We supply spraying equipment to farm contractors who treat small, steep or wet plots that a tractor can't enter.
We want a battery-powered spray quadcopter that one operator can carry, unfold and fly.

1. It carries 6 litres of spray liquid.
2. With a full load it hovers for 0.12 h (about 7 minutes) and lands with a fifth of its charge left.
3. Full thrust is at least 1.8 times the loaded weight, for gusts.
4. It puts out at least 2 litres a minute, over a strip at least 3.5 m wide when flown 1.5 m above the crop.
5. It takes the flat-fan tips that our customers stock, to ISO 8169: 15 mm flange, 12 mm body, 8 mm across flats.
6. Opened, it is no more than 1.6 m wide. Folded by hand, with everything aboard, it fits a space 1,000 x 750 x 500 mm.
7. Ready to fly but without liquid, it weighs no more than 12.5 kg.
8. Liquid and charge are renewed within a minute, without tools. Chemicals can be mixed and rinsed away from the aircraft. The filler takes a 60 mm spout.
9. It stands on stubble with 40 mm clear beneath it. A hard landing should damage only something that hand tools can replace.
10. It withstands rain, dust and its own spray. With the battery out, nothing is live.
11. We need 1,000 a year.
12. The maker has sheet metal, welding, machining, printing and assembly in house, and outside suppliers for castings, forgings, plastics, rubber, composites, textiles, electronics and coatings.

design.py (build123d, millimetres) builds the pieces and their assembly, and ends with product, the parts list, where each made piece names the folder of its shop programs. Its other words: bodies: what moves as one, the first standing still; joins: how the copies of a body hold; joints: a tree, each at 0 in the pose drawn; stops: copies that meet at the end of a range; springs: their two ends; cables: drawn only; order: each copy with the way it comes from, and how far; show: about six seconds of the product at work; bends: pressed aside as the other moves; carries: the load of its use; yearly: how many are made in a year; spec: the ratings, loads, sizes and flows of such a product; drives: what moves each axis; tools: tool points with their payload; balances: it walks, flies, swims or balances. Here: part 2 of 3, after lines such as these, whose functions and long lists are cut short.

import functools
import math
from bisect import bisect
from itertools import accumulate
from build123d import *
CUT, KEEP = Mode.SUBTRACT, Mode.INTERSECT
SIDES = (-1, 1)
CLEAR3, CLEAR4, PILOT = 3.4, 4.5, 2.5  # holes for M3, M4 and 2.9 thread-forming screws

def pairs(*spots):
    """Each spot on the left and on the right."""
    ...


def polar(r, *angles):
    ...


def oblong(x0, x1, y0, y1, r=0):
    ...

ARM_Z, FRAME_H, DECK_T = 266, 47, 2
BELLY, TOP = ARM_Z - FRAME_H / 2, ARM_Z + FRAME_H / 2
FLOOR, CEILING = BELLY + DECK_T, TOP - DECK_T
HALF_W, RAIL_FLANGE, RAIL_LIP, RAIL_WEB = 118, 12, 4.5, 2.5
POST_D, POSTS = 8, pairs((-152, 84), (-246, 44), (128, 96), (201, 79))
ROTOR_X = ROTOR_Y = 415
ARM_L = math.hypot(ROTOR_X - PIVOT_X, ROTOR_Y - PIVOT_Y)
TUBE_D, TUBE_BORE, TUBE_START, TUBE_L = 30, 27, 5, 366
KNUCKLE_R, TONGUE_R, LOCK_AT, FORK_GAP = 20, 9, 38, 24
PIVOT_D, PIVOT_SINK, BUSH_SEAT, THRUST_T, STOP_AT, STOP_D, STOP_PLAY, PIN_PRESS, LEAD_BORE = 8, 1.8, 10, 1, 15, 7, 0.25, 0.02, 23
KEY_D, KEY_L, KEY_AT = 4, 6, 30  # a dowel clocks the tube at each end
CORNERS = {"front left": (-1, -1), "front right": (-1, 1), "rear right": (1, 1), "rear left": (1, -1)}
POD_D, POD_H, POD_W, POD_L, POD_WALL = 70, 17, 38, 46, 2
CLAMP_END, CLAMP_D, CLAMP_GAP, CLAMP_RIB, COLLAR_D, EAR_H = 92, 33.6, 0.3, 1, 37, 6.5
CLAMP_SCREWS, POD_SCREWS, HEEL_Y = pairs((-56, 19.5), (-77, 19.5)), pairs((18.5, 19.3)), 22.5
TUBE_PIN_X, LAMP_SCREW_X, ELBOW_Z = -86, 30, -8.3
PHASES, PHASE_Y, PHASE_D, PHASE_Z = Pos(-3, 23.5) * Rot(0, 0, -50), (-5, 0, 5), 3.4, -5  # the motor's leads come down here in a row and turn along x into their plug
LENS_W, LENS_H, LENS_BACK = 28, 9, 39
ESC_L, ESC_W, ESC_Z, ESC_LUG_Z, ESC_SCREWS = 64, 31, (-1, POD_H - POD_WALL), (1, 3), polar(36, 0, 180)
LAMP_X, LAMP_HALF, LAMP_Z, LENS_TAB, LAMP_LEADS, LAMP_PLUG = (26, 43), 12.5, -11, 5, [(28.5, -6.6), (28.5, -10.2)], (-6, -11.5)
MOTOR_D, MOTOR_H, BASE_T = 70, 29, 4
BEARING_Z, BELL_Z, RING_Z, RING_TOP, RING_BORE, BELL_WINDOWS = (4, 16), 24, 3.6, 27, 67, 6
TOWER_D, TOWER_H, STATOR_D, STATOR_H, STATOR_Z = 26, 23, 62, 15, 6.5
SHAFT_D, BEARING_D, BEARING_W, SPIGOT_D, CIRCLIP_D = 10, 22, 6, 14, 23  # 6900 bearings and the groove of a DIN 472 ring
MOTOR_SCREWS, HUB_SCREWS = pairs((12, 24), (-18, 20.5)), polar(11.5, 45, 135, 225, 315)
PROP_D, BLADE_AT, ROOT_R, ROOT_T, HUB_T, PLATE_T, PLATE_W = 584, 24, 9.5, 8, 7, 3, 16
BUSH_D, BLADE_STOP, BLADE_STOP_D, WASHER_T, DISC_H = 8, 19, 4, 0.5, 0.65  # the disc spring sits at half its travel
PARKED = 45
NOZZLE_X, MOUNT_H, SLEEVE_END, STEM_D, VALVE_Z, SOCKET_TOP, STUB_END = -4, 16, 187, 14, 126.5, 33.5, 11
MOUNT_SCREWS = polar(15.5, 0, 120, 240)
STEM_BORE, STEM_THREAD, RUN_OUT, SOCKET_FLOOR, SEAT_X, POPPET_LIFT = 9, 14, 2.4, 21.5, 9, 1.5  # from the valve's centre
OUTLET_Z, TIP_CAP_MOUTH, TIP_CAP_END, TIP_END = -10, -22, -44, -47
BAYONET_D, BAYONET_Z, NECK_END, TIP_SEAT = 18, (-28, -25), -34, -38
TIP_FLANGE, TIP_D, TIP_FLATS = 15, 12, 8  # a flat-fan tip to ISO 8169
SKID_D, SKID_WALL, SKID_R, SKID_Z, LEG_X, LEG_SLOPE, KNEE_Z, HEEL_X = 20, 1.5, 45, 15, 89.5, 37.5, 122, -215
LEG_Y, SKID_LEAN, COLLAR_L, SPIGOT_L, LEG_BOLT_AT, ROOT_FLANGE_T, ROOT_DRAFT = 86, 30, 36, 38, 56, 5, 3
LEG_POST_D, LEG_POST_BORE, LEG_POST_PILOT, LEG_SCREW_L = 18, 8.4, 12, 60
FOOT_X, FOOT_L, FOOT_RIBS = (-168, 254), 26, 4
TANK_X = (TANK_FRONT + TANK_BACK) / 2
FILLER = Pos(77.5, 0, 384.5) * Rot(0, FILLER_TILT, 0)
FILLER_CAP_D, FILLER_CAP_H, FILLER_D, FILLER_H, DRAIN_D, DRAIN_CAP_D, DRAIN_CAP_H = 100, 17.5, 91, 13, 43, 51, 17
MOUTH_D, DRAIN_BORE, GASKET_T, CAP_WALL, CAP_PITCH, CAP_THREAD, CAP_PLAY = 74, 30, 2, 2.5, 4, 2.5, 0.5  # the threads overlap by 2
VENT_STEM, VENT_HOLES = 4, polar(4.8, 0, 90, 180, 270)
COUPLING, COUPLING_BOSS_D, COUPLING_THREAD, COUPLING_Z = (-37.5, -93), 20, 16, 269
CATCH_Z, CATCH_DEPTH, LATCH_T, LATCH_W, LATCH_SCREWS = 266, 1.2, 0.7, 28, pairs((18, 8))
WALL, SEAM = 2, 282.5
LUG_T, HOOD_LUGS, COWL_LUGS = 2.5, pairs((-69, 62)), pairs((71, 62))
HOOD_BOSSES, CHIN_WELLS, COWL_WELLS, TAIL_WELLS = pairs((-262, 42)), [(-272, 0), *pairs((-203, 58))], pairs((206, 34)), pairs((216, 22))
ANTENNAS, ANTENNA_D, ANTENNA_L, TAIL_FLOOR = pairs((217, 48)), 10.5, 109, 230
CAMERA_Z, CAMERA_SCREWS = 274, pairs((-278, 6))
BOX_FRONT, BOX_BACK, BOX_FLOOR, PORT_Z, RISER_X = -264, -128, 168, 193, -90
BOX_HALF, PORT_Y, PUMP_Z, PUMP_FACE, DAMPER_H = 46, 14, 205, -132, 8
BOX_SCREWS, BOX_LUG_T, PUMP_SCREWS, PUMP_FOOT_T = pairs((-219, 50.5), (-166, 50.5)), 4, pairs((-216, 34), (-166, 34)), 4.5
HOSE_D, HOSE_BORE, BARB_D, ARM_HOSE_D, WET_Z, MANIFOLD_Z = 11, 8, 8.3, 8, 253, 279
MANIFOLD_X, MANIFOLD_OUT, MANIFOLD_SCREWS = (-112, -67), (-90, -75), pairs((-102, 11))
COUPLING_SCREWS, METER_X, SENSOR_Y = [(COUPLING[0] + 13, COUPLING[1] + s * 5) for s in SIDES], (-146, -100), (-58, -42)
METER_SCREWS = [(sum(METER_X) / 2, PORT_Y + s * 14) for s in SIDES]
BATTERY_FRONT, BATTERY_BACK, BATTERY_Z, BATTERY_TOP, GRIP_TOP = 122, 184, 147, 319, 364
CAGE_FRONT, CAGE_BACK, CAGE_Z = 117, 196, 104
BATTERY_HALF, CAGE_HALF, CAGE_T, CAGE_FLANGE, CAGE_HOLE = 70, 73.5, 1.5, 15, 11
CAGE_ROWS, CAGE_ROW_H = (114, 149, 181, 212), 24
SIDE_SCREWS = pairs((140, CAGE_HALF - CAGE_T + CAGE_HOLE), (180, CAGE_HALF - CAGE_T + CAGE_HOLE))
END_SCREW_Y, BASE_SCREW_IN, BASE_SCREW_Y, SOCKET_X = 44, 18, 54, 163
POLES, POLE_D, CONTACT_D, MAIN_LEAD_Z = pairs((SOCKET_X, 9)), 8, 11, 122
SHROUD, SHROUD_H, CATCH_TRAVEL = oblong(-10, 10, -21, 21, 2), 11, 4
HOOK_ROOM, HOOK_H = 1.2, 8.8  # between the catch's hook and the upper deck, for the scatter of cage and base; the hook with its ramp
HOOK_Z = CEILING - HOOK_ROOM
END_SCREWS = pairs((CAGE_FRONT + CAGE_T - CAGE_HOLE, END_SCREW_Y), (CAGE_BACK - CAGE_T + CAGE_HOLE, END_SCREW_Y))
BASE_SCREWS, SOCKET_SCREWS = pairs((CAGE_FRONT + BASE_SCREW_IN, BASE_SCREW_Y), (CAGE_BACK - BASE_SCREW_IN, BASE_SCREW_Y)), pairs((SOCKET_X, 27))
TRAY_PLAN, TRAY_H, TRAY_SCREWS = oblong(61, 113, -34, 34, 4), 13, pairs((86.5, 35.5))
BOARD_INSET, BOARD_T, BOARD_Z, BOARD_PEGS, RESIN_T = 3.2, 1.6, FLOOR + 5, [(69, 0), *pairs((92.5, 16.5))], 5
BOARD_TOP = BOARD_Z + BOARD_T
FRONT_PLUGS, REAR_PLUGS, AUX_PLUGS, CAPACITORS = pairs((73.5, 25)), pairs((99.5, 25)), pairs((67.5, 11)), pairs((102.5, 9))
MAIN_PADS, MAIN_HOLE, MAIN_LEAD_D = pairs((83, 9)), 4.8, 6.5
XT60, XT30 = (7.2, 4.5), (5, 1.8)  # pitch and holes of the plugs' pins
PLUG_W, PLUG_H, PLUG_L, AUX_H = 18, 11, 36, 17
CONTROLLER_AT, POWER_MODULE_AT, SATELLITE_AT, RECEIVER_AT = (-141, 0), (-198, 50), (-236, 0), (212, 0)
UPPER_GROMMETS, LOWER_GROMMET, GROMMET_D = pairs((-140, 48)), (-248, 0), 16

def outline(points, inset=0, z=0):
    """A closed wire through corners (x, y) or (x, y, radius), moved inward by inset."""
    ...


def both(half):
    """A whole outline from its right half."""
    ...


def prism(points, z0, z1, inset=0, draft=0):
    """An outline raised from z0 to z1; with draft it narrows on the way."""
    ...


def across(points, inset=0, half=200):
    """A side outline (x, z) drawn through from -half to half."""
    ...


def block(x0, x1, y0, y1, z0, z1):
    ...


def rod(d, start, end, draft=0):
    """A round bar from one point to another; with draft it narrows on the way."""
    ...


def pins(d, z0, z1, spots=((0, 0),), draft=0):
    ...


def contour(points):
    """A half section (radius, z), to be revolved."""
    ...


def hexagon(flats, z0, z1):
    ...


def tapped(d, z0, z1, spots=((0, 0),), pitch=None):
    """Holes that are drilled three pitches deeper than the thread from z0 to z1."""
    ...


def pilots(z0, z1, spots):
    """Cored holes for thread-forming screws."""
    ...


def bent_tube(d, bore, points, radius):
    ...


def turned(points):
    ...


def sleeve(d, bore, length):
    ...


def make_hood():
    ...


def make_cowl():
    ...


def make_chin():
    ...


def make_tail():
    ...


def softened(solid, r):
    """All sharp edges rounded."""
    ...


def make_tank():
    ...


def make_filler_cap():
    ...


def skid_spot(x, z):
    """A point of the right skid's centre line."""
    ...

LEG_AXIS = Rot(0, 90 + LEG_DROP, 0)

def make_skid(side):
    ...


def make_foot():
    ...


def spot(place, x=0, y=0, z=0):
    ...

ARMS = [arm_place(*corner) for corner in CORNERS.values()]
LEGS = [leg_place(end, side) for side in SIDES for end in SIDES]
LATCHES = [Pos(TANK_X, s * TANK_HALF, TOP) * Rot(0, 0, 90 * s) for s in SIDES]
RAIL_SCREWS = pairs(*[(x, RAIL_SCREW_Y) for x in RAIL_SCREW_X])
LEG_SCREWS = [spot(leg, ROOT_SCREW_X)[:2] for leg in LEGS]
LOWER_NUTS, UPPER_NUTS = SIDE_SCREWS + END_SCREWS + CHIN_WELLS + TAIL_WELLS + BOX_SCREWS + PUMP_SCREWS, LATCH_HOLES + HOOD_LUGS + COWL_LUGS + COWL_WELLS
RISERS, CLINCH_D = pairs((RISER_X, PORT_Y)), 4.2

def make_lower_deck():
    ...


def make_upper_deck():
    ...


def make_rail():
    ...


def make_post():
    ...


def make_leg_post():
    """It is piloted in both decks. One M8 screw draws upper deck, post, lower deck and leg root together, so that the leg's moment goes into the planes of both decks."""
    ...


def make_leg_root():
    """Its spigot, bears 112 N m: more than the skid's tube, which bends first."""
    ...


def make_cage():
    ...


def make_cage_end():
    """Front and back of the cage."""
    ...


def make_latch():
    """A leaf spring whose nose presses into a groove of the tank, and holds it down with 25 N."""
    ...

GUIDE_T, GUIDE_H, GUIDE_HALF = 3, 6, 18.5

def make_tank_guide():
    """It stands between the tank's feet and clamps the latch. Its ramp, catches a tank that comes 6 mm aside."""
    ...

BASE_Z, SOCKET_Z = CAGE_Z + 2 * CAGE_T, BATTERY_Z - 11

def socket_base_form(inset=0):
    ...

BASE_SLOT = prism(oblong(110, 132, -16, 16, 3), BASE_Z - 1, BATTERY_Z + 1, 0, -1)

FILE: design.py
def make_socket_base():
    """The battery stands on it."""
    with BuildPart() as base:
        add(socket_base_form())
        add(socket_base_form(WALL), mode=CUT)
        add(pins(6, BASE_Z, BATTERY_Z - 1, BASE_SCREWS, -0.7) + pins(6, SOCKET_Z, BATTERY_Z - 1, SOCKET_SCREWS, -1))
        add([prism(oblong(CAGE_FRONT + 5, CAGE_BACK - 5, y - 0.6, y + 0.6), BATTERY_Z - 10, BATTERY_Z - 1, 0, -1) for y in (-BASE_SCREW_Y, -38, 38, BASE_SCREW_Y)])
        add([BASE_SLOT, prism(oblong(SOCKET_X - 10.5, SOCKET_X + 10.5, -21.5, 21.5, 2), BATTERY_Z - WALL, BATTERY_Z)], mode=CUT)
        add(pilots(BASE_Z, BASE_Z + 13, BASE_SCREWS) + pins(3.8, BATTERY_Z, BASE_Z + 15, BASE_SCREWS, 0.7) + pilots(SOCKET_Z, BATTERY_Z - 1.6, SOCKET_SCREWS), mode=CUT)
    return base.part


# ---- Motor pod: two castings that clamp the arm's tube between them

ALONG_X = Rot(0, 90, 0)
FIN_Z, FIN_R = -10, 31
CLAMP_SLIT = block(-CLAMP_END - 2, -40, -HEEL_Y, HEEL_Y, -CLAMP_GAP, CLAMP_GAP)


def pod_form(way, inset=0):
    """The upper (way 1) or lower half's body, without the clamp."""
    rim, top, draft = -way * bool(inset), way * (POD_H - inset), 3 if inset else 1.5
    box = prism(oblong(-POD_L + 0.75 * inset, POD_L, -POD_W / 2, POD_W / 2, 3.5), rim, top, inset, draft)
    if way > 0:
        return (box & across([(-60, -5), (51, -5), (51, 0), (35, POD_H + 0.5), (35, 30), (-60, 30)], inset)).fuse(*pins(POD_D - 2 * inset, rim, top, draft=draft))
    return box.fuse(*pins(POD_D - 2 * inset, rim, FIN_Z + inset, draft=draft), *pins(2 * (FIN_R - inset), FIN_Z + 3, top, draft=draft))


def clamp_bore(grow=0):
    r = TUBE_D / 2 + grow
    return ALONG_X * turned([(0, -CLAMP_END - 2), (r, -CLAMP_END - 2), (r, -45), (13 + grow, -44.6), (13 + grow, -40), (0, -40)])


def pod_half(way):
    """The ears meet at their outer heels, so that the screws squeeze the tube without bending the shell."""
    r, ribs = CLAMP_D / 2, CLAMP_D / 2 + CLAMP_RIB
    rings = [p for x in (-77, -70, -63, -56) for p in ((r, x - 1.2), (ribs, x - 0.7), (ribs, x + 0.7), (r, x + 1.2))]
    collar = [(14, -CLAMP_END), (r, 0.8 - CLAMP_END), (COLLAR_D / 2, TUBE_PIN_X - 3), (COLLAR_D / 2, TUBE_PIN_X + 3), (r, TUBE_PIN_X + 5)]
    with BuildPart() as half:
        add(ALONG_X * turned([(0, -CLAMP_END), *collar, *rings, (r, -43), (0, -43)]))
        split(bisect_by=Plane.XY, keep=Keep.TOP if way > 0 else Keep.BOTTOM)
        add([prism(oblong(TUBE_PIN_X, -45, y - 0.9, y + 0.9), 0, way * (math.sqrt(ribs ** 2 - (abs(y) + 0.5) ** 2) - 0.1), 0, 1) for y in (-12, -6, 6, 12)])
        add([pod_form(way), prism(oblong(-84, -43, -HEEL_Y - 2, HEEL_Y + 2, 4), 0, way * 3.5, 0, 3), *pins(9, 0, way * EAR_H, CLAMP_SCREWS, 3)])
        add([pod_form(way, POD_WALL), clamp_bore(), CLAMP_SLIT], mode=CUT)
        add(pins(6, 0, way * (POD_H - 1), POD_SCREWS, -2))
    return half.part


@functools.cache
def pod_top_casting():
    with BuildPart() as pod:
        add(pod_half(1))
        add(pins(6.4, ESC_LUG_Z[1], POD_H - 1, ESC_SCREWS, -2)[1:] + [rod(6.4, (*ESC_SCREWS[0], ESC_LUG_Z[1]), (*ESC_SCREWS[0], POD_H), -2) & pod_form(1, POD_WALL / 2)])  # they draw the controller against the roof, on thermal paste
        add(pins(TOWER_D + 0.2, POD_H, POD_H - POD_WALL, draft=-3) + [PHASES * prism(oblong(-4.4, 4.4, -9.4, 9.4, 4), POD_H, POD_H - POD_WALL, 0, -3)], mode=CUT)  # the motor's spigot and its plug pass
    return pod.part


def make_pod_top():
    with BuildPart() as pod:
        add(pod_top_casting())
        add(pins(3, 0, EAR_H, CLAMP_SCREWS) + tapped(3, 0, 10, POD_SCREWS) + tapped(3, ESC_LUG_Z[1], ESC_LUG_Z[1] + 7, ESC_SCREWS) + pins(CLEAR4, POD_H - POD_WALL, POD_H, MOTOR_SCREWS), mode=CUT)
        add(pins(KEY_D - PIN_PRESS, 0, COLLAR_D, [(TUBE_PIN_X, 0)]), mode=CUT)
    return pod.part


NOZZLE_SCREWS = [(NOZZLE_X + x, y) for x, y in MOUNT_SCREWS]
LENS_NOTCH = prism(oblong(LENS_BACK, 60, -LENS_W / 2, LENS_W / 2), LENS_H - POD_H, -POD_H - 1, 0, -1.5)


@functools.cache
def pod_bottom_casting():
    with BuildPart() as pod:
        add(pod_half(-1))
        with Locations(*[Rot(0, 0, s * (50 + 8 * k)) for k in range(11) for s in SIDES]):  # cooling fins
            add(prism(oblong(FIN_R - 1, POD_D / 2 - 0.5, -0.9, 0.9), FIN_Z + 0.5, -POD_H, 0, 1.5))
        add([LENS_NOTCH, *pins(17, -POD_H, POD_WALL - POD_H, [(NOZZLE_X, 0)], -3)], mode=CUT)
    return pod.part


def make_pod_bottom():
    with BuildPart() as pod:
        add(pod_bottom_casting())
        add(pins(CLEAR3, -EAR_H, 0, CLAMP_SCREWS) + pins(CLEAR3, -POD_H, 0, POD_SCREWS) + pins(CLEAR3, -POD_H, POD_WALL - POD_H, [*NOZZLE_SCREWS, (LAMP_SCREW_X, 0)]), mode=CUT)
    return pod.part


LENS_ROOM = prism(oblong(LENS_BACK - 5, POD_L - 2.3, -LENS_W / 2 - 5, LENS_W / 2 + 5), 0, POD_WALL - POD_H, 0, 1.5)


def make_lens():
    """A corner pane with a tab that the lamp board's screw holds on the pod's floor."""
    floor, front, half = POD_WALL - POD_H, POD_L - 0.3, LENS_W / 2 - 0.2
    with BuildPart() as lens:
        add(prism(oblong(LENS_BACK + 0.3, front, -half, half, 0.6), LENS_H - POD_H - 0.1, -POD_H, 0, 1.5))
        add(LENS_ROOM, mode=CUT)
        add(prism(oblong(LAMP_X[0], LENS_BACK + 2, -LENS_TAB, LENS_TAB, 1), floor, floor + 1.6))
        add(pins(7, floor, LAMP_Z, [(LAMP_SCREW_X, 0)], 1))
        add(pins(CLEAR3, floor, LAMP_Z, [(LAMP_SCREW_X, 0)]), mode=CUT)
    return lens.part


def make_lamp_board():
    with BuildPart() as board:
        add(prism(oblong(*LAMP_X, -LAMP_HALF, LAMP_HALF, 1), 0, BOARD_T))
        add(pins(3.2, 0, BOARD_T, [(LAMP_SCREW_X, 0)]), mode=CUT)
    return board.part



MOTOR_PLUGS = [Pos(x, y, BOARD_TOP) * Rot(0, 0, 0 if y > 0 else 180) for x, y in FRONT_PLUGS + REAR_PLUGS]


def make_power_board():
    with BuildPart() as board:
        add(prism(TRAY_PLAN, 0, BOARD_T, BOARD_INSET))
        add(pins(3.2, 0, BOARD_T, BOARD_PEGS) + pins(MAIN_HOLE, 0, BOARD_T, MAIN_PADS), mode=CUT)
        add(pins(XT60[1], 0, BOARD_T, [(x + s * XT60[0] / 2, y) for x, y in FRONT_PLUGS + REAR_PLUGS for s in SIDES]), mode=CUT)
        add(pins(XT30[1], 0, BOARD_T, [(x, y + s * XT30[0] / 2) for x, y in AUX_PLUGS for s in SIDES]), mode=CUT)
    return board.part


def tray_room(top):
    return prism(TRAY_PLAN, FLOOR + WALL, top, WALL, -1)


def make_board_tray():
    """The motor plugs close its four notches."""
    with BuildPart() as tray:
        add([prism(TRAY_PLAN, FLOOR, FLOOR + TRAY_H, 0, -1), *pins(6.4, FLOOR, FLOOR + TRAY_H, TRAY_SCREWS, -1)])
        add([tray_room(FLOOR + TRAY_H).cut(*pins(6.4, FLOOR + TRAY_H, FLOOR, TRAY_SCREWS, 1)), *pins(PILOT, FLOOR, FLOOR + TRAY_H - 2, TRAY_SCREWS, 0.6)], mode=CUT)
        add([plug * prism(oblong(-PLUG_W / 2 - 0.1, PLUG_W / 2 + 0.1, 0, 15), 0, PLUG_H, 0, -1) for plug in MOTOR_PLUGS], mode=CUT)
        add(pins(5, FLOOR + WALL, BOARD_Z, BOARD_PEGS, 1) + pins(3, BOARD_Z, BOARD_TOP, BOARD_PEGS, 1))
    return tray.part


def make_potting():
    """Resin over all copper and solder; only the plugs, the main leads and the capacitors' cans stand out of it."""
    top = BOARD_TOP + RESIN_T
    with BuildPart() as resin:
        add(tray_room(top))
        add([make_board_tray(), prism(TRAY_PLAN, BOARD_Z, BOARD_TOP, BOARD_INSET), *[plug * make_motor_plug() for plug in MOTOR_PLUGS], *[Pos(x, y, BOARD_TOP) * make_auxiliary_plug() for x, y in AUX_PLUGS]], mode=CUT)
        add([*pins(MAIN_LEAD_D, BOARD_TOP, top, MAIN_PADS), *pins(10.6, BOARD_TOP, top, CAPACITORS), *[block(x0, x1, -15.5, 15.5, BOARD_TOP, BOARD_TOP + 3.4) for x0, x1 in ((71.5, 75.5), (89, 109))]], mode=CUT)
    return resin.part


# ---- Motor and propeller hub

LIP_Z, BEARING_SEAT = BEARING_Z[1] + BEARING_W, BEARING_D + 0.02  # the outer rings slide in and are bonded; a lip takes the thrust, a circlip the landings
CIRCLIP_Z = (BEARING_Z[0] - 1.1, BEARING_Z[0])
BASE_OUTSIDE = [(TOWER_D / 2 - 0.3, -1.5), (TOWER_D / 2, -1.2), (TOWER_D / 2, 0), (MOTOR_D / 2 - 0.3, 0), (MOTOR_D / 2, 0.3), (MOTOR_D / 2, RING_Z - 0.6), (RING_BORE / 2 - 0.6, RING_Z - 0.6), (RING_BORE / 2 - 0.6, BASE_T),
                (14.5, BASE_T), (14.5, STATOR_Z), (TOWER_D / 2 - 0.03, STATOR_Z), (TOWER_D / 2 - 0.03, TOWER_H - 0.5), (TOWER_D / 2 - 0.5, TOWER_H)]
BASE_INSIDE = [(9.75, TOWER_H), (9.75, LIP_Z), (BEARING_SEAT / 2, LIP_Z), (BEARING_SEAT / 2, -1), (BEARING_D / 2 + 0.3, -1.5)]
PHASE_HOLES = [spot(PHASES, 0, y)[:2] for y in PHASE_Y]


def make_motor_base():
    with BuildPart() as base:
        revolve(contour(BASE_OUTSIDE + BASE_INSIDE), Axis.Z)
        add(pins(4, 0, BASE_T, MOTOR_SCREWS) + pins(4, 0, BASE_T, PHASE_HOLES) + pins(CIRCLIP_D, *CIRCLIP_Z), mode=CUT)
    return base.part


SPACER = (13.5, SHAFT_D + 0.1, BEARING_Z[1] - BEARING_Z[0] - BEARING_W)


def make_bearing_spacer():
    """Between the inner rings, which the shaft's screw clamps against the bell."""
    return sleeve(*SPACER)


BELL_BORE, BELL_BOSS, SKIRT_R = SHAFT_D - 0.02, 6.75, RING_BORE / 2 + 0.02  # shaft and magnet ring are pressed on with retaining compound
BELL_OUTSIDE = [(SKIRT_R - 0.5, LIP_Z), (SKIRT_R, LIP_Z + 0.5), (SKIRT_R, RING_TOP), (MOTOR_D / 2, RING_TOP), (MOTOR_D / 2, MOTOR_H)]
BELL_RECESS = (BELL_BOSS, RING_BORE / 2 - 1.8)
BELL_WINDOW = [(17.5, -6, 3.5), (26.6, -12, 3.5), (31, 0, 20), (26.6, 12, 3.5), (17.5, 6, 3.5)]


def make_bell():
    with BuildPart() as bell:
        revolve(contour([(BELL_BORE / 2, LIP_Z), *BELL_OUTSIDE, (BELL_BORE / 2, MOTOR_H)]), Axis.Z)
        revolve(contour(oblong(*BELL_RECESS, LIP_Z, BELL_Z)), Axis.Z, mode=CUT)
        with PolarLocations(0, BELL_WINDOWS):
            add(prism(BELL_WINDOW, BELL_Z, MOTOR_H), mode=CUT)
        add(pins(3, BELL_Z, MOTOR_H, HUB_SCREWS), mode=CUT)
    return bell.part


SHAFT_END, SHAFT_WASHER_T = BEARING_Z[0] + 0.5, 1.6  # the shaft ends inside the lower bearing, so that the washer always clamps the inner rings
SHAFT_PROFILE = [(SHAFT_D / 2 - 0.4, SHAFT_END), (SHAFT_D / 2, SHAFT_END + 0.8), (SHAFT_D / 2, MOTOR_H), (SPIGOT_D / 2 - 0.02, MOTOR_H), (SPIGOT_D / 2 - 0.02, MOTOR_H + 2.5), (SPIGOT_D / 2 - 0.5, MOTOR_H + 3)]


def make_shaft():
    with BuildPart() as shaft:
        revolve(contour([(0, SHAFT_END), *SHAFT_PROFILE, (0, MOTOR_H + 3)]), Axis.Z)
        add(tapped(4, SHAFT_END, SHAFT_END + 9), mode=CUT)
    return shaft.part


BLADE_PIVOTS, BLADE_STOPS = polar(BLADE_AT, 0, 180), polar(BLADE_STOP, 90, 270)
HUB_PLAN = [(BLADE_AT + 14, 0, 8), (0, 26, 7), (-BLADE_AT - 14, 0, 8), (0, -26, 7)]
BUSH, HUB_SINK = (BUSH_D, 4.1, ROOT_T + 2 * WASHER_T + DISC_H), 3.2
BUSH_L = BUSH[-1]


def make_blade_bush():
    """The blade's screw clamps it solid."""
    return sleeve(*BUSH)


def make_hub():
    with BuildPart() as hub:
        add(prism(HUB_PLAN, 0, HUB_T))
        add(pins(SPIGOT_D, 0, HUB_T) + pins(4, 0, HUB_T, BLADE_PIVOTS) + pins(BLADE_STOP_D - PIN_PRESS, 0, HUB_T, BLADE_STOPS), mode=CUT)
        with Locations(*[(x, y, HUB_T) for x, y in HUB_SCREWS]):
            CounterBoreHole(CLEAR3 / 2, 3, HUB_SINK)
    return hub.part


def make_hub_plate():
    with BuildPart() as plate:
        with BuildSketch():
            SlotCenterToCenter(2 * BLADE_AT, PLATE_W)
            SlotCenterToCenter(16, 7, mode=CUT)
        extrude(amount=PLATE_T)
        with Locations(*[(x, y, PLATE_T) for x, y in BLADE_PIVOTS]):
            CounterSinkHole(CLEAR4 / 2, 4.5, counter_sink_angle=90)
    return plate.part


# ---- Nozzle

def mount_form(inset=0):
    return rod(39 - 2 * inset, (0, 0, 0), (0, 0, inset - MOUNT_H), 7)


def make_nozzle_mount():
    with BuildPart() as mount:
        add(mount_form())
        add(mount_form(WALL).cut(*pins(5.8, 0, -MOUNT_H, MOUNT_SCREWS, -1)), mode=CUT)
        add(pins(21, -MOUNT_H, WALL - MOUNT_H) + pilots(0, WALL - MOUNT_H + 1, MOUNT_SCREWS), mode=CUT)
    return mount.part


POD_UNDER = ARM_Z - POD_H
STEM_L = POD_UNDER - VALVE_Z - SOCKET_FLOOR


def make_nozzle_sleeve():
    """Its head, is keyed on the mount's bosses and squeezed against the pod; it lets the stem yield to a knock."""
    end = SLEEVE_END - POD_UNDER
    with BuildPart() as rubber:
        revolve(contour([(STEM_D / 2, 1), (14, 1), (14, WALL - MOUNT_H), (10.5, WALL - MOUNT_H), (10.5, end, 1), (STEM_D / 2, end)]), Axis.Z)
        add(pins(6.3, 1, WALL - MOUNT_H, MOUNT_SCREWS), mode=CUT)
    return rubber.part


def make_stem():
    with BuildPart() as stem:
        add(pins(STEM_D, RUN_OUT - STEM_L, 0) + pins(STEM_D - 1.3, -STEM_L, 0))
        add(pins(STEM_BORE, -STEM_L, 0) + pins(10, -10, 0), mode=CUT)
    return stem.part


# ---- Tank fittings

BOSS_PROFILE = [(COUPLING_THREAD / 2, -2), (11.7, -2), (12, -1.7), (12, 0), (COUPLING_BOSS_D / 2, 0), (COUPLING_BOSS_D / 2, 8.5), (COUPLING_BOSS_D / 2 - 0.5, 9), (COUPLING_THREAD / 2, 9)]


def make_tank_boss():
    """Spin-welded into the tank's foot, for the coupling."""
    return turned(BOSS_PROFILE)


FILLER_GASKET, DRAIN_GASKET = ((d - 2 * (CAP_THREAD - CAP_PLAY), bore, GASKET_T + 1) for d, bore in ((FILLER_D, MOUTH_D + 2), (DRAIN_D, DRAIN_BORE)))  # closed-cell fluororubber sponge, squeezed a third


def make_filler_gasket():
    return sleeve(*FILLER_GASKET)


def make_drain_gasket():
    return sleeve(*DRAIN_GASKET)


# ---- Bought parts, to their outer sizes

def joined(solids, holes=()):
    with BuildPart() as piece:
        add(list(solids))
        if holes:
            add(list(holes), mode=CUT)
    return piece.part


def shank(d, length):
    return [(d / 2, 0), (d / 2, 0.12 * d - length), (0.38 * d, -length), (0, -length)]


def make_button_screw(d, length):
    """ISO 7380"""
    r, key = {3: (2.85, 2), 4: (3.8, 2.5)}[d]
    return joined([turned([(0, 0.55 * d), (0.4 * d, 0.55 * d), (0.91 * r, 0.22 * d), (r, 0.08 * d), (r, 0), *shank(d, length)])], [hexagon(key, 0.2 * d, d)])


def make_leg_screw():
    """ISO 7380-2, M8. Its flange bears on the upper deck, outside the post's pilot."""
    head = [(0, 4.4), (3.2, 4.4), (5.3, 3.1), (6.5, 1.5), (8.4, 1.5), (8.9, 1), (8.9, 0)]
    return joined([turned([*head, *shank(8, LEG_SCREW_L)])], [hexagon(5, 1.6, 4.4)])


def make_cap_screw(d, length):
    """ISO 4762"""
    r, key = {3: (2.75, 2.5), 4: (STOP_D / 2, 3)}[d]
    return joined([turned([(0, d), (r - 0.25, d), (r, d - 0.3), (r, 0), *shank(d, length)])], [hexagon(key, 0.45 * d, d)])


def make_sunk_screw(length):
    """ISO 10642, M4"""
    return joined([turned([(0, 0), (4.48, 0), (2, -2.48), *shank(4, length)[1:]])], [hexagon(2.5, -1.7, 0)])


def make_tapping_screw(length):
    head = turned([(0, 2.4), (1.8, 2.4), (2.75, 1.4), (2.75, 0), (1.45, 0), (1.45, 2.3 - length), (0.3, -length), (0, -length)])
    return joined([head], [block(-1.5, 1.5, -0.35, 0.35, 1.1, 3), block(-0.35, 0.35, -1.5, 1.5, 1.1, 3)])


def make_lock_nut(d):
    """ISO 10511"""
    flats, high, collar = {3: (5.5, 2.4, 4), 4: (7, 3.2, 5)}[d]
    return joined([hexagon(flats, 0, high), *pins(flats - 0.5, high, collar, draft=18)], pins(d, 0, collar))


def make_clinch_nut():
    return turned([(1.5, -0.9), (CLINCH_D / 2, -0.9), (CLINCH_D / 2, 0), (3.15, 0), (3.15, 1.5), (1.5, 1.5)])


def make_dowel(d, length):
    return turned([(0, 0), (0.4 * d, 0), (d / 2, 0.1 * d), (d / 2, length - 0.1 * d), (0.4 * d, length), (0, length)])


def make_o_ring(bore, cord):
    return joined([Solid.make_torus((bore + cord) / 2, cord / 2)])


PIVOT_L, PIVOT_THREAD = 5, 6.5


def make_pivot_bolt():
    r = PIVOT_D / 2 - 0.015
    return joined([turned([(0, 2.6), (6, 2.6), (6.5, 2), (6.5, 0), (r, 0), (r, 0.3 - PIVOT_L), (r - 0.3, -PIVOT_L), (3, -PIVOT_L), *shank(6, PIVOT_L + PIVOT_THREAD)[1:]])], [hexagon(4, -0.5, 3)])


def make_pivot_bush():
    """From the deck's inner face; it is 0.06 tight in its seat."""
    bore, r = PIVOT_D / 2 + 0.02, BUSH_SEAT / 2 + 0.03
    return turned([(bore, -DECK_T), (r - 0.3, -DECK_T), (r, 0.3 - DECK_T), (r, 0), (7.5, 0), (7.5, THRUST_T), (bore, THRUST_T)])


def make_arm_tube():
    r, end = TUBE_D / 2, TUBE_START + TUBE_L
    tube = ALONG_X * turned([(TUBE_BORE / 2, TUBE_START), (r - 0.7, TUBE_START), (r, TUBE_START + 0.7), (r, end), (TUBE_BORE / 2, end)])
    return joined([tube], pins(KEY_D + 0.02, 0, TUBE_D, [(KEY_AT, 0), (ARM_L + TUBE_PIN_X, 0)]))


def make_circlip():
    return joined([sleeve(CIRCLIP_D, 18.4, 1)], [block(0, CIRCLIP_D, -3, 3, 0, 1)])


def make_stator():
    """24 wound teeth on a hub."""
    top = STATOR_Z + STATOR_H
    with BuildPart() as stator:
        add(Pos(0, 0, STATOR_Z) * sleeve(40, TOWER_D, STATOR_H))
        with PolarLocations(0, 24):
            add([block(19, 29.4, -2.3, 2.3, STATOR_Z - 2, top + 2), block(29.4, STATOR_D / 2 - 0.2, -3.3, 3.3, STATOR_Z, top)])
    return stator.part


def make_magnet_ring():
    """A steel ring with 28 magnets."""
    with BuildPart() as ring:
        bore, step = RING_BORE / 2, STATOR_Z + STATOR_H
        revolve(contour([(bore, RING_Z), (MOTOR_D / 2, RING_Z), (MOTOR_D / 2, step - 0.8), (bore + 0.7, step), (bore + 0.7, RING_TOP), (bore, RING_TOP)]), Axis.Z)
        with PolarLocations(0, 28):
            add(block(STATOR_D / 2 + 0.4, RING_BORE / 2 + 0.1, -2.9, 2.9, STATOR_Z, STATOR_Z + STATOR_H))
    return ring.part


def phase_shell(x0, x1, inset=0):
    """The three-pole plug's section, with one corner off for a key."""
    section = [(-9, PHASE_Z + 4), (9, PHASE_Z + 4), (9, PHASE_Z - 1), (6, PHASE_Z - 4), (-9, PHASE_Z - 4)]
    return PHASES * Solid.extrude(Plane.YZ.offset(x0) * Face(outline(section, inset)), (x1 - x0, 0, 0))


def lamp_shell(x0, x1, inset=0):
    return Pos(*LAMP_PLUG) * block(x0, x1, inset - 3, 3 - inset, ESC_Z[0] - 4.5 + inset, ESC_Z[0] - inset)


def make_speed_controller():
    """Its aluminium plate is uppermost; the sockets for motor and lamp are on its underside."""
    lugs = prism(oblong(ESC_SCREWS[1][0] - 3, ESC_SCREWS[0][0] + 3, -3, 3, 2.5), *ESC_LUG_Z)
    return joined([prism(oblong(-ESC_L / 2, ESC_L / 2, -ESC_W / 2, ESC_W / 2, 3), *ESC_Z), lugs, phase_shell(21, 32), lamp_shell(0, 7)], [*pins(3.2, *ESC_LUG_Z, ESC_SCREWS), phase_shell(21, 28, 1), lamp_shell(0, 4, 0.8)])


PHASE_PLUG_X, LAMP_PLUG_X, PLUG_GRIP = 11, -5, 0.02


def make_phase_plug():
    return joined([phase_shell(PHASE_PLUG_X, 21, 0.3), phase_shell(21, 28, 1 - PLUG_GRIP)])


def make_lamp_plug():
    return joined([lamp_shell(LAMP_PLUG_X, 0, 0.2), lamp_shell(0, 4, 0.8 - PLUG_GRIP)])


ELBOW_MOUTH = -20


def make_pod_elbow():
    z = POD_H + ELBOW_Z
    return joined([*pins(10, -7, 0), hexagon(14, 0, 4), *pins(12, 4, z + 6), rod(12.6, (0, 0, z), (ELBOW_MOUTH, 0, z))], [*pins(6, -7, z + 3), rod(6, (0, 0, z), (ELBOW_MOUTH, 0, z)), rod(ARM_HOSE_D, (-7, 0, z), (ELBOW_MOUTH, 0, z))])


INBOARD = Rot(0, -90, 0)
SOCKET_THREAD, DIAPHRAGM_T = SOCKET_TOP - SOCKET_FLOOR - RUN_OUT + 0.6, 2.5


def make_valve_body():
    """A check valve under a ribbed knob; the spring behind its diaphragm is left out"""
    floor, back = SOCKET_TOP - SOCKET_THREAD, SEAT_X - 0.1 + DIAPHRAGM_T + POPPET_LIFT
    with BuildPart() as valve:
        revolve(contour([(0, OUTLET_Z), (7.5, OUTLET_Z), (7.5, -7.5), (6.5, -6.5), (6.5, 15), (7.5, 17.5), (8.75, 19.5), (8.75, SOCKET_TOP), (0, SOCKET_TOP)]), Axis.Z)
        add([INBOARD * turned([(0, 0), (6, 0), (10, 6), (10, 16), (13.5, 16), (13.5, 29), (9, 31), (8, 35), (0, 35)]), rod(12.5, (0, 0, 0), (STUB_END, 0, 0))])
        add([INBOARD * Rot(0, 0, a) * block(-16, 16, -1.3, 1.3, 16, 27) for a in range(15, 180, 30)])
        add([prism(oblong(-26, 13, -6, 6, 4), 16.2, 17.7), across([(-19.5, 17), (-19.5, 25, 3.4), (-12.5, 25, 3.4), (-12.5, 17)], half=1.2)])  # mounting tab and eye
        add([rod(3, (-16, -2, 21.5), (-16, 2, 21.5)), rod(7.4, (STUB_END, 0, 0), (STUB_END - 3, 0, 0))], mode=CUT)
        inlet = turned([(0, 3.5), (4.2, 3.5), (4.2, SOCKET_FLOOR - 1.2), (6.1, SOCKET_FLOOR - 1.2), (6.1, SOCKET_FLOOR), (6.5, SOCKET_FLOOR), (6.5, floor), (STEM_D / 2, floor), (STEM_D / 2, SOCKET_TOP), (0, SOCKET_TOP)])
        chamber = INBOARD * turned([(0, 2), (2, 2), (2, SEAT_X), (3.3, SEAT_X), (3.3, 6.5), (7, 6.5), (7, back), (0, back)])
        add([inlet, chamber, rod(3, (-7, 0, 5.3), (-2, 0, 5.3)), *pins(6, OUTLET_Z, 1.5), *pins(10, OUTLET_Z, OUTLET_Z + 7.5)], mode=CUT)
    return valve.part


def make_poppet():
    return joined(pins(14, -0.1, DIAPHRAGM_T - 0.1))


def bayonet_lugs(z0, z1, grow=0):
    return block(-15, 15, -3 - grow, 3 + grow, z0, z1) & rod(BAYONET_D + 4 + 2 * grow, (0, 0, z0), (0, 0, z1))


def make_tip_holder():
    """It is turned until the fan lies across the flight line, and locked by its nut."""
    r = BAYONET_D / 2
    neck = turned([(0, OUTLET_Z + 6), (5, OUTLET_Z + 6), (5, OUTLET_Z), (7, OUTLET_Z), (8, -18), (10, TIP_CAP_MOUTH + 0.5), (r, TIP_CAP_MOUTH + 0.5), (r, NECK_END), (0, NECK_END)])
    return joined([neck, hexagon(15, OUTLET_Z, OUTLET_Z - 3), bayonet_lugs(*BAYONET_Z)], pins(6, NECK_END, 0) + pins(10.5, NECK_END, NECK_END + 19))

def make_tip_cap():
    """A quarter turn locks it on the holder's lugs; its slot takes the tip's flats."""
    bore, groove, slot = BAYONET_D / 2 + 0.2, BAYONET_D / 2 + 2.2, TIP_SEAT - 2
    with BuildPart() as cap:
        revolve(contour([(bore, TIP_CAP_MOUTH), (13, TIP_CAP_MOUTH), (12.7, -36), (10.5, -38), (10.2, TIP_CAP_END), (8, TIP_CAP_END), (8, slot), (0, slot), (0, TIP_SEAT), (TIP_FLANGE / 2 + 0.2, TIP_SEAT), (TIP_FLANGE / 2 + 0.2, NECK_END - 0.3),
                         (bore, NECK_END - 0.3), (bore, BAYONET_Z[0] - 0.3), (groove, BAYONET_Z[0] - 0.3), (groove, BAYONET_Z[1]), (bore, BAYONET_Z[1])]), Axis.Z)
        with PolarLocations(0, 4):
            add(across([(12, TIP_CAP_MOUTH), (15, TIP_CAP_MOUTH), (15, TIP_CAP_END), (9, TIP_CAP_END), (9, TIP_SEAT), (12, -34)], half=1.4))
        add([Rot(0, 0, 90) * bayonet_lugs(BAYONET_Z[1], TIP_CAP_MOUTH, 0.2), tip_body(slot, 0.1)], mode=CUT)
    return cap.part


def tip_body(end, grow=0):
    return rod(TIP_D + 2 * grow, (0, 0, end), (0, 0, TIP_SEAT)) & block(-TIP_FLATS / 2 - grow, TIP_FLATS / 2 + grow, -10, 10, end, TIP_SEAT)


def make_spray_tip():
    """Its slot and flats lie along y."""
    top = TIP_SEAT + 2.5
    return joined([tip_body(TIP_END), *pins(TIP_FLANGE, TIP_SEAT, top)], [*pins(5, top, TIP_END + 3), *pins(1.2, top, TIP_END), block(-0.6, 0.6, -7, 7, TIP_END, TIP_END + 1.5)])


def make_tip_filter():
    return turned([(3, -1.5), (TIP_FLANGE / 2, -1.5), (TIP_FLANGE / 2, 0), (5, 0), (4.6, 18), (3, 18)])


PUMP_TOP, PUMP_ROTOR = BELLY - DAMPER_H, (-255, -229)


def make_pump():
    head = prism(oblong(-180, PUMP_FACE, -30, 30, 5), PUMP_Z - 26, PUMP_Z + 26)
    motor, saddle = rod(46, (PUMP_ROTOR[1] + 1, 0, PUMP_Z), (-180, 0, PUMP_Z)), block(-223, -175, -16, 16, PUMP_Z + 15, PUMP_TOP)
    feet = prism(oblong(-223, -159, -38, 38, 4), PUMP_TOP - PUMP_FOOT_T, PUMP_TOP)
    ports = [rod(d, (PUMP_FACE, s * PORT_Y, PORT_Z), (PUMP_FACE - deep, s * PORT_Y, PORT_Z)) for s in SIDES for d, deep in ((10, 9), (6, 23))]
    bypass = pins(16, PUMP_Z - 26, PUMP_Z - 32, [(PUMP_FACE - 19, 0)])  # the cap of the valve that returns the outlet to the inlet above 4.5 bar
    return joined([head, motor, saddle, feet, *bypass], [*ports, rod(6, (PUMP_FACE - 19, -PORT_Y, PORT_Z), (PUMP_FACE - 19, PORT_Y, PORT_Z)), rod(6.05, (-230, 0, PUMP_Z), (-200, 0, PUMP_Z)), *pins(CLEAR3, PUMP_TOP, PUMP_TOP - PUMP_FOOT_T, PUMP_SCREWS)])


def make_pump_rotor():
    slots = [rod(6, (PUMP_ROTOR[0], y, PUMP_Z + z), (PUMP_ROTOR[0] + 4, y, PUMP_Z + z)) for y, z in polar(13, *range(0, 360, 60))]
    return joined([rod(44, (PUMP_ROTOR[0], 0, PUMP_Z), (PUMP_ROTOR[1], 0, PUMP_Z)), rod(6, (-230, 0, PUMP_Z), (-200, 0, PUMP_Z))], slots)


def make_damper():
    return joined(pins(10, 0, DAMPER_H) + pins(3, -5, 0), pins(3, DAMPER_H, DAMPER_H - 4.5))


def make_pump_barb():
    return joined([*pins(10, -7, 0), hexagon(11, 0, 16), *pins(BARB_D, 16, 26)], pins(5.5, -7, 26))


RISER_NECK = 6.5


def make_deck_elbow():
    z = WET_Z - FLOOR
    return joined([*pins(BARB_D, -26, -RISER_NECK), *pins(10, -RISER_NECK, 0), hexagon(14, 0, 2.5), *pins(12, 2.5, z + 6), rod(11, (0, 0, z), (10, 0, z)), rod(ARM_HOSE_D, (10, 0, z), (22, 0, z))], [*pins(5.5, -26, z + 2.7), rod(5.5, (0, 0, z), (22, 0, z))])


def make_slim_nut(d, flats, high):
    return joined([hexagon(flats, 0, high)], pins(d, 0, high))


HOSE_START, HOSE_END = PUMP_FACE + 16, FLOOR - RISER_NECK - 3
SUCTION_ENDS = ((RISER_X, -PORT_Y - 10, WET_Z), (COUPLING[0] - 12, COUPLING[1], WET_Z))


def make_pump_hose():
    return bent_tube(HOSE_D, HOSE_BORE, [(HOSE_START, 0, PORT_Z), (RISER_X, 0, PORT_Z), (RISER_X, 0, HOSE_END)], 15.5)


def make_suction_hose():
    return bent_tube(HOSE_D, HOSE_BORE, [SUCTION_ENDS[0], (RISER_X, COUPLING[1], WET_Z), SUCTION_ENDS[1]], 28)


def make_meter_hose():
    return bent_tube(ARM_HOSE_D, 5, [(METER_X[0] + 12, PORT_Y, WET_Z), (-165, PORT_Y, WET_Z), (-165, 0, MANIFOLD_Z), (MANIFOLD_X[0] + 12, 0, MANIFOLD_Z)], 14.5)


DIP_TOP, DIP_END = TOP + 12, 72


def make_dip_tube():
    """It is fed in through the filler. Its ends are drawn out through the boss and the drain and clamped on their barbs outside."""
    x, y = COUPLING
    return bent_tube(HOSE_D, HOSE_BORE, [(x, y, DIP_TOP), (x, y, 336), (x + 6, y + 46, 336), (TANK_X, 0, 120), (TANK_X, 0, DIP_END)], 19)


def make_strainer():
    windows = [Rot(0, 0, a) * rod(6, (-15, 0, -8), (15, 0, -8)) for a in (0, 60, 120)]
    return joined([turned([(0, -15), (12, -15), (12, 0), (BARB_D / 2, 0), (BARB_D / 2, 12), (2.75, 12), (2.75, -2), (10, -2), (10, -13.5), (0, -13.5)])], windows)


def make_coupling_plug():
    """From the boss's face. Its flat end sits on the socket's seal, with more side play than the tank has in the decks."""
    end = COUPLING_Z - TOP + 2
    return joined([*pins(18, end, -5), hexagon(19, -5, 0), *pins(COUPLING_THREAD, 0, 11), *pins(HOSE_D, 11, 14), *pins(BARB_D, 14, 26)], pins(5.5, end, 26))


SEAL_T = 4


def make_coupling_socket():
    z, seat = WET_Z - FLOOR, COUPLING_Z - FLOOR - SEAL_T + 0.8
    cup = turned([(0, 0), (9.5, 0), (9.5, seat - 6), (13.5, seat - 2), (13.5, seat + 8), (12, seat + 8), (12, seat), (0, seat)])
    return joined([cup, prism(oblong(0, 17, -9, 9, 3), 0, 6), rod(HOSE_D, (0, 0, z), (-12, 0, z)), rod(BARB_D, (-12, 0, z), (-24, 0, z))],
                  [*pins(8, z - 3, seat), rod(5.5, (0, 0, z), (-24, 0, z)), *pins(3, 0, 6, [(x - COUPLING[0], y - COUPLING[1]) for x, y in COUPLING_SCREWS])])


def make_coupling_seal():
    """A bellows seal that the tank squeezes a fifth, drawn as a plain ring"""
    return sleeve(24, 10, SEAL_T)


def make_flowmeter():
    (x0, x1), middle = METER_X, sum(METER_X) / 2
    return joined([rod(14, (x0, PORT_Y, WET_Z), (x1, PORT_Y, WET_Z)), *pins(22, FLOOR, WET_Z + 10, [(middle, PORT_Y)]), *pins(8, FLOOR, FLOOR + 6, METER_SCREWS)],
                  [*[rod(d, (a, PORT_Y, WET_Z), (b, PORT_Y, WET_Z)) for d, a, b in ((5, x0, x1), (ARM_HOSE_D, x0, x0 + 12), (ARM_HOSE_D, x1, x1 - 12))], *pins(3, FLOOR, FLOOR + 6, METER_SCREWS)])


MANIFOLD_HALF = 22


def make_manifold():
    (x0, x1), z = MANIFOLD_X, MANIFOLD_Z
    bores = [rod(d, (x, s * start, z), (x, s * MANIFOLD_HALF, z)) for x in MANIFOLD_OUT for s in SIDES for d, start in ((5, 0), (ARM_HOSE_D, MANIFOLD_HALF - 12))]
    return joined([rod(15, (x0, 0, z), (x1, 0, z)), *[rod(13.5, (x, -MANIFOLD_HALF, z), (x, MANIFOLD_HALF, z)) for x in MANIFOLD_OUT], prism(oblong(-107, -97, -15, 15, 3), z + 2.5, CEILING)],
                  [*bores, rod(6, (x0, 0, z), (x1 - 3, 0, z)), rod(ARM_HOSE_D, (x0, 0, z), (x0 + 12, 0, z)), *pins(3, z + 2.5, CEILING, MANIFOLD_SCREWS)])


def make_level_sensor():
    return joined([prism(oblong(RISER_X - 10, RISER_X + 10, *SENSOR_Y, 2), FLOOR, WET_Z + 4)], [rod(HOSE_D, (RISER_X, SENSOR_Y[0], WET_Z), (RISER_X, SENSOR_Y[1], WET_Z))])


def make_filler_screen():
    """From the neck's face."""
    mesh = [Pos(x, y) * block(-5, 5, -5, 5, -40, -20) for x in (-18, -6, 6, 18) for y in (-18, -6, 6, 18)]
    return joined([turned([(0, -30), (33, -30), (MOUTH_D / 2 - 0.5, 0), (MOUTH_D / 2 + 0.8, 0), (MOUTH_D / 2 + 0.8, 1.3), (MOUTH_D / 2 - 1.7, 1.3), (32, -29), (0, -29)])], mesh)


def make_vent_valve():
    """From the cap's top. The umbrella lies inside, over the air holes: suction lifts it, and liquid presses it shut."""
    r = VENT_STEM / 2
    return turned([(0, 1.2), (r - 0.5, 1.2), (r + 0.7, 0), (r, 0), (r, -CAP_WALL), (7.5, -CAP_WALL), (7.3, -CAP_WALL - 0.5), (0, -CAP_WALL - 1.8)])


POLE_SPOTS, CATCH_HALF = [(0, y) for x, y in POLES], 12


def make_battery():
    """Its front groove clears the filler cap and the main leads."""
    with BuildPart() as pack:
        add(prism(oblong(BATTERY_FRONT, BATTERY_BACK, -BATTERY_HALF, BATTERY_HALF, 5), BATTERY_Z, BATTERY_TOP))
        fillet(pack.edges().group_by(Axis.Z)[-1], 3)
        chamfer(pack.edges().group_by(Axis.Z)[0], 4)
        add(softened(block(BATTERY_FRONT, BATTERY_FRONT + 24, -60, 60, BATTERY_TOP - 10, GRIP_TOP), 2))
        extrude(Plane.YZ.offset(BATTERY_FRONT + 12) * Face(outline(oblong(-44, 44, BATTERY_TOP, GRIP_TOP - 15, 8))), 14, both=True, mode=CUT)
        add(prism(oblong(110, BATTERY_FRONT + 9, -28, 28, 3), BATTERY_Z, GRIP_TOP), mode=CUT)
        add([block(BATTERY_BACK - reach - CATCH_TRAVEL, 200, -CATCH_HALF - 0.2, CATCH_HALF + 0.2, z, GRIP_TOP) for reach, z in ((3, HOOK_Z - HOOK_H), (11, BATTERY_TOP - 5))], mode=CUT)
        add([across(oblong(129, 177, z, z + 38, 3)).cut(block(100, 200, 0.8 - BATTERY_HALF, BATTERY_HALF - 0.8, 100, 400)) for z in (155, 200)], mode=CUT)
        deep = BATTERY_Z + SHROUD_H + 0.5
        well = prism(SHROUD, BATTERY_Z, deep, -0.3).fuse(prism(SHROUD, BATTERY_Z, BATTERY_Z + 2.5, -2.8, 45)).cut(*pins(13, BATTERY_Z + 1, deep, POLE_SPOTS))
        add([Pos(SOCKET_X, 0) * well, *pins(POLE_D, BATTERY_Z, deep, POLES)], mode=CUT)
        add([*pins(11, BATTERY_TOP, BATTERY_TOP + 1, [(160, -30)]), *pins(4, BATTERY_TOP, BATTERY_TOP + 0.6, [(160, y) for y in (-10, 2, 14, 26)])])  # button and charge lamps
    return pack.part


def make_battery_catch():
    """The pack's sprung catch hooks under the upper deck until a thumb pushes its pad forward."""
    back, hook, top = BATTERY_BACK, HOOK_Z, BATTERY_TOP
    return joined([across([(back - 3, hook - HOOK_H), (back - 0.5, hook - HOOK_H), (back + 3.5, hook - 1.5), (back + 3.5, hook), (back - 0.2, hook), (back - 0.2, top - 5), (back + 1, top - 5), (back + 1, top + 1, 1.5), (back - 11, top + 0.5, 1),
                           (back - 11, top - 5), (back - 3, top - 5)], half=CATCH_HALF)])


def make_battery_socket():
    """A drained shroud round the pins locates the pack's foot; the leads' joints are shut in below."""
    floor = BATTERY_Z - 0.5
    leads = [rod(MAIN_LEAD_D, (0, y, MAIN_LEAD_Z), (-10, y, MAIN_LEAD_Z)) for _, y in POLES]
    return joined([prism(SHROUD, MAIN_LEAD_Z - 7, BATTERY_Z + SHROUD_H), prism(oblong(-6, 6, -32, 32, 4), SOCKET_Z - 2.5, SOCKET_Z)],
                  [prism(SHROUD, floor, BATTERY_Z + SHROUD_H, 1.5), block(-11, 11, -2, 2, floor - 2, floor + 2), *pins(CONTACT_D, MAIN_LEAD_Z - 5, floor, POLE_SPOTS), *leads, *pins(3.2, SOCKET_Z - 3, SOCKET_Z, [(0, y) for x, y in SOCKET_SCREWS])])


def make_battery_contact():
    top = BATTERY_Z + SHROUD_H - 1
    return turned([(0, MAIN_LEAD_Z - 5), (CONTACT_D / 2, MAIN_LEAD_Z - 5), (CONTACT_D / 2, BATTERY_Z - 0.5), (POLE_D / 2, BATTERY_Z - 0.5), (POLE_D / 2, top - 1.5), (POLE_D / 2 - 1.5, top), (0, top)])


def make_module(length, width, high):
    """A cased electronic unit with a sunk lid."""
    return joined([prism(oblong(-length / 2, length / 2, -width / 2, width / 2, 3), 0, high)], [prism(oblong(-length / 2, length / 2, -width / 2, width / 2, 3), high - 0.6, high, 2)])


def make_motor_plug():
    """A right-angle socket with its keyed plug, which points along y."""
    half, (pitch, hole) = PLUG_W / 2, XT60
    plug = across([(1 - half, 1), (half - 1, 1), (half - 1, PLUG_H - 4), (half - 4, PLUG_H - 1), (1 - half, PLUG_H - 1)], half=PLUG_L / 2)
    return joined([block(-half, half, -4, 20, 0, PLUG_H), Pos(0, PLUG_L / 2) * plug, *pins(hole - 0.2, -2.5, 0, polar(pitch / 2, 0, 180))])


def make_auxiliary_plug():
    """An upright socket with its keyed plug."""
    pitch, hole = XT30
    return joined([prism([(-2.5, -5), (2.5, -5), (2.5, 3.3), (0.8, 5), (-0.8, 5), (-2.5, 3.3)], 0, AUX_H), *pins(hole - 0.2, -2.5, 0, pairs((0, pitch / 2)))])


def make_camera():
    return joined([prism(oblong(-288, -268, -11, 11, 2), CAMERA_Z - 10, CEILING), rod(13, (-288, 0, CAMERA_Z), (-299, 0, CAMERA_Z))], [rod(8, (-300, 0, CAMERA_Z), (-298, 0, CAMERA_Z)), *pins(3, CEILING, CEILING - 6, CAMERA_SCREWS)])


def make_antenna():
    """A whip on an SMA bulkhead, 1/4-36."""
    return turned([(0, 9), (3.175, 9), (3.175, 0), (ANTENNA_D / 2, 0), (ANTENNA_D / 2, -24), (ANTENNA_D / 2 - 0.4, -25), (ANTENNA_D / 2 - 0.6, -ANTENNA_L, 3), (0, -ANTENNA_L)])


def make_lead_tie():
    """Round the main leads and the middle bar of the cage's front; its head is left off"""
    loop = both([(CAGE_FRONT, 4), (BATTERY_FRONT, 12.3), (BATTERY_FRONT + 6.3, 12.3)])
    return joined([prism(loop, 0, 3.6, -1)], [prism(loop, 0, 3.6)])


def make_grommet():
    r = GROMMET_D / 2
    return turned([(r - 1.5, -1.2), (r + 1, -1.2), (r + 1, 0), (r, 0), (r, DECK_T), (r + 1, DECK_T), (r + 1, DECK_T + 1.2), (r - 1.5, DECK_T + 1.2)])


# ---- Places

FLIP = Rot(180, 0, 0)
PODS = [arm * Pos(ARM_L, 0, 0) for arm in ARMS]
MOTORS = [pod * Pos(0, 0, POD_H) for pod in PODS]
ROTORS = [Pos(sx * ROTOR_X, sy * ROTOR_Y, ARM_Z + POD_H) * Rot(0, 0, sx * sy * PARKED + 90) for sx, sy in CORNERS.values()]
HANDS = [-sx * sy for sx, sy in CORNERS.values()]
HUB_TOP = MOTOR_H + HUB_T
BLADES = [rotor * Rot(0, 0, a) * Pos(BLADE_AT, 0, HUB_TOP + WASHER_T + ROOT_T / 2) for rotor in ROTORS for a in (0, 180)]
MOUNTS = [pod * Pos(NOZZLE_X, 0, -POD_H) for pod in PODS]
VALVES = [pod * Pos(NOZZLE_X, 0, VALVE_Z - ARM_Z) for pod in PODS]
CHAMBERS = [valve * INBOARD for valve in VALVES]
TIPS = [Pos(*spot(valve)) for valve in VALVES]  # square to the aircraft, so that all four fans lie across its track
LOCK_PLACES = [arm * Pos(LOCK_AT, 0, BELLY - ARM_Z) for arm in ARMS]
CAGE_ENDS = [Pos(CAGE_FRONT, 0, 0), Pos(CAGE_BACK, 0, 0) * Rot(0, 0, 180)]
CROSS_BOLTS = [leg * LEG_AXIS * Pos(0, 0, LEG_BOLT_AT) * Rot(90 * hand, 0, 0) for leg, hand in zip(LEGS, (-1, 1, 1, -1))]
PAD_T = 2
AVIONICS = {"Flight controller": (CONTROLLER_AT, TOP, (72, 46, 18)), "Power module": (POWER_MODULE_AT, TOP, (46, 34, 14)), "Satellite receiver": (SATELLITE_AT, TOP, (44, 44, 12)), "Radio receiver": (RECEIVER_AT, FLOOR, (21, 34, 12))}


def at(spots, z, turn=Location(), within=(Location(),)):
    """A place at each spot, in each of some larger places."""
    return [place * Pos(x, y, z) * turn for place in within for x, y in spots]


def level(places, z, turn=Location()):
    return at([(0, 0)], z, turn, places)


def copies(piece, places):
    return [place * piece for place in places]


def unit(name):
    return [Pos(*AVIONICS[name][0], AVIONICS[name][1] + PAD_T) * make_module(*AVIONICS[name][2])]


def pad(name):
    (x, y), z, (length, width, _) = AVIONICS[name]
    return [Pos(x, y, z) * joined([prism(oblong(2 - length / 2, length / 2 - 2, 2 - width / 2, width / 2 - 2, 2), 0, PAD_T)])]


HOSE_CLAMPS = [*at([(HOSE_START + 2, s * PORT_Y) for s in SIDES], PORT_Z, ALONG_X), *at(RISERS, HOSE_END - 9),
               Pos(*SUCTION_ENDS[0]) * Rot(90, 0, 0) * Pos(0, 0, 3), Pos(*SUCTION_ENDS[1]) * INBOARD * Pos(0, 0, 3), Pos(*COUPLING, DIP_TOP + 3), Pos(TANK_X, 0, DIP_END + 3)]

if __name__ == "__main__":
    m3x6, m3x8, m3x12 = (make_button_screw(3, length) for length in (6, 8, 12))
    tapping, clinch_nut, lens, clamp_screw = make_tapping_screw(9.5), make_clinch_nut(), make_lens(), make_cap_screw(3, 12)
    assembly = Compound(children=[
        Location() * make_lower_deck(),  # Lower deck-1
        Location() * make_upper_deck(),  # Upper deck-1
        *copies(make_rail(), [Rot(0, 0, a) * Pos(0, HALF_W, ARM_Z) for a in (180, 0)]),  # Rail
        *copies(make_post(), at(POSTS, FLOOR)),  # Deck post
        *copies(m3x6, at(RAIL_SCREWS + POSTS, BELLY, FLIP) + at(RAIL_SCREWS + POSTS, TOP)),  # Deck screw
        *copies(clinch_nut, at(LOWER_NUTS, FLOOR) + at(UPPER_NUTS, CEILING, FLIP)),  # Clinch nut
        *copies(make_grommet(), at([LOWER_GROMMET], BELLY) + at(UPPER_GROMMETS, CEILING)),  # Grommet
        Location() * make_skid(-1),  # Left skid-1
        Location() * make_skid(1),  # Right skid-1
        *copies(make_foot(), at([(x - FOOT_L / 2, s * skid_spot(x, SKID_Z).Y) for s in SIDES for x in FOOT_X], SKID_Z, ALONG_X)),  # Foot
        *copies(make_leg_root(), LEGS),  # Leg root
        *copies(make_button_screw(4, 25), level(CROSS_BOLTS, SKID_D / 2)),  # Leg bolt
        *copies(make_lock_nut(4), level(CROSS_BOLTS, -SKID_D / 2, FLIP)),  # Leg nut
        *copies(make_leg_post(), at(LEG_SCREWS, FLOOR)),  # Leg post
        *copies(make_leg_screw(), at(LEG_SCREWS, TOP)),  # Leg screw
        Location() * make_cage(),  # Cage-1
        *copies(make_cage_end(), CAGE_ENDS),  # Cage end
        *copies(m3x6, at(SIDE_SCREWS + END_SCREWS, BELLY - CAGE_T, FLIP)),  # Cage screw
        Pos(0, 0, CAGE_ROWS[-1] + 8) * make_lead_tie(),  # Lead tie-1
        Location() * make_socket_base(),  # Socket base-1
        Pos(SOCKET_X, 0, 0) * make_battery_socket(),  # Battery socket-1
        *copies(make_battery_contact(), at(POLES, 0)),  # Battery contact
        *copies(make_tapping_screw(13), at(BASE_SCREWS, CAGE_Z, FLIP)),  # Base screw
        *copies(tapping, at(SOCKET_SCREWS, SOCKET_Z - 2.5, FLIP)),  # Socket screw
        Location() * make_battery(),  # Battery-1
        Location() * make_battery_catch(),  # Battery catch-1
        *copies(make_latch(), LATCHES),  # Latch spring
        *copies(make_tank_guide(), level(LATCHES, LATCH_T)),  # Tank guide
        *copies(m3x8, at(LATCH_SCREWS, LATCH_T + GUIDE_T, within=LATCHES)),  # Latch screw
        Location() * make_hood(),  # Hood-1
        Location() * make_chin(),  # Chin-1
        Location() * make_cowl(),  # Cowl-1
        Location() * make_tail(),  # Tail-1
        *copies(m3x6, at(HOOD_LUGS + COWL_LUGS, TOP + LUG_T) + at(COWL_WELLS, TOP + WALL) + at(CHIN_WELLS + TAIL_WELLS, BELLY - WALL, FLIP)),  # Shell screw
        *copies(tapping, at(HOOD_BOSSES, CEILING, FLIP)),  # Hood screw
        *copies(make_antenna(), at(ANTENNAS, TAIL_FLOOR)),  # Antenna
        *copies(make_slim_nut(6.35, 8, 2), at(ANTENNAS, TAIL_FLOOR + WALL)),  # Antenna nut
        Location() * make_tank(),  # Tank-1
        FILLER * make_filler_cap(),  # Filler cap-1
        FILLER * Pos(0, 0, FILLER_H - 0.5) * make_filler_gasket(),  # Filler gasket-1
        FILLER * Pos(0, 0, FILLER_H) * make_filler_screen(),  # Filler screen-1
        FILLER * Pos(0, 0, FILLER_CAP_H) * make_vent_valve(),  # Vent valve-1
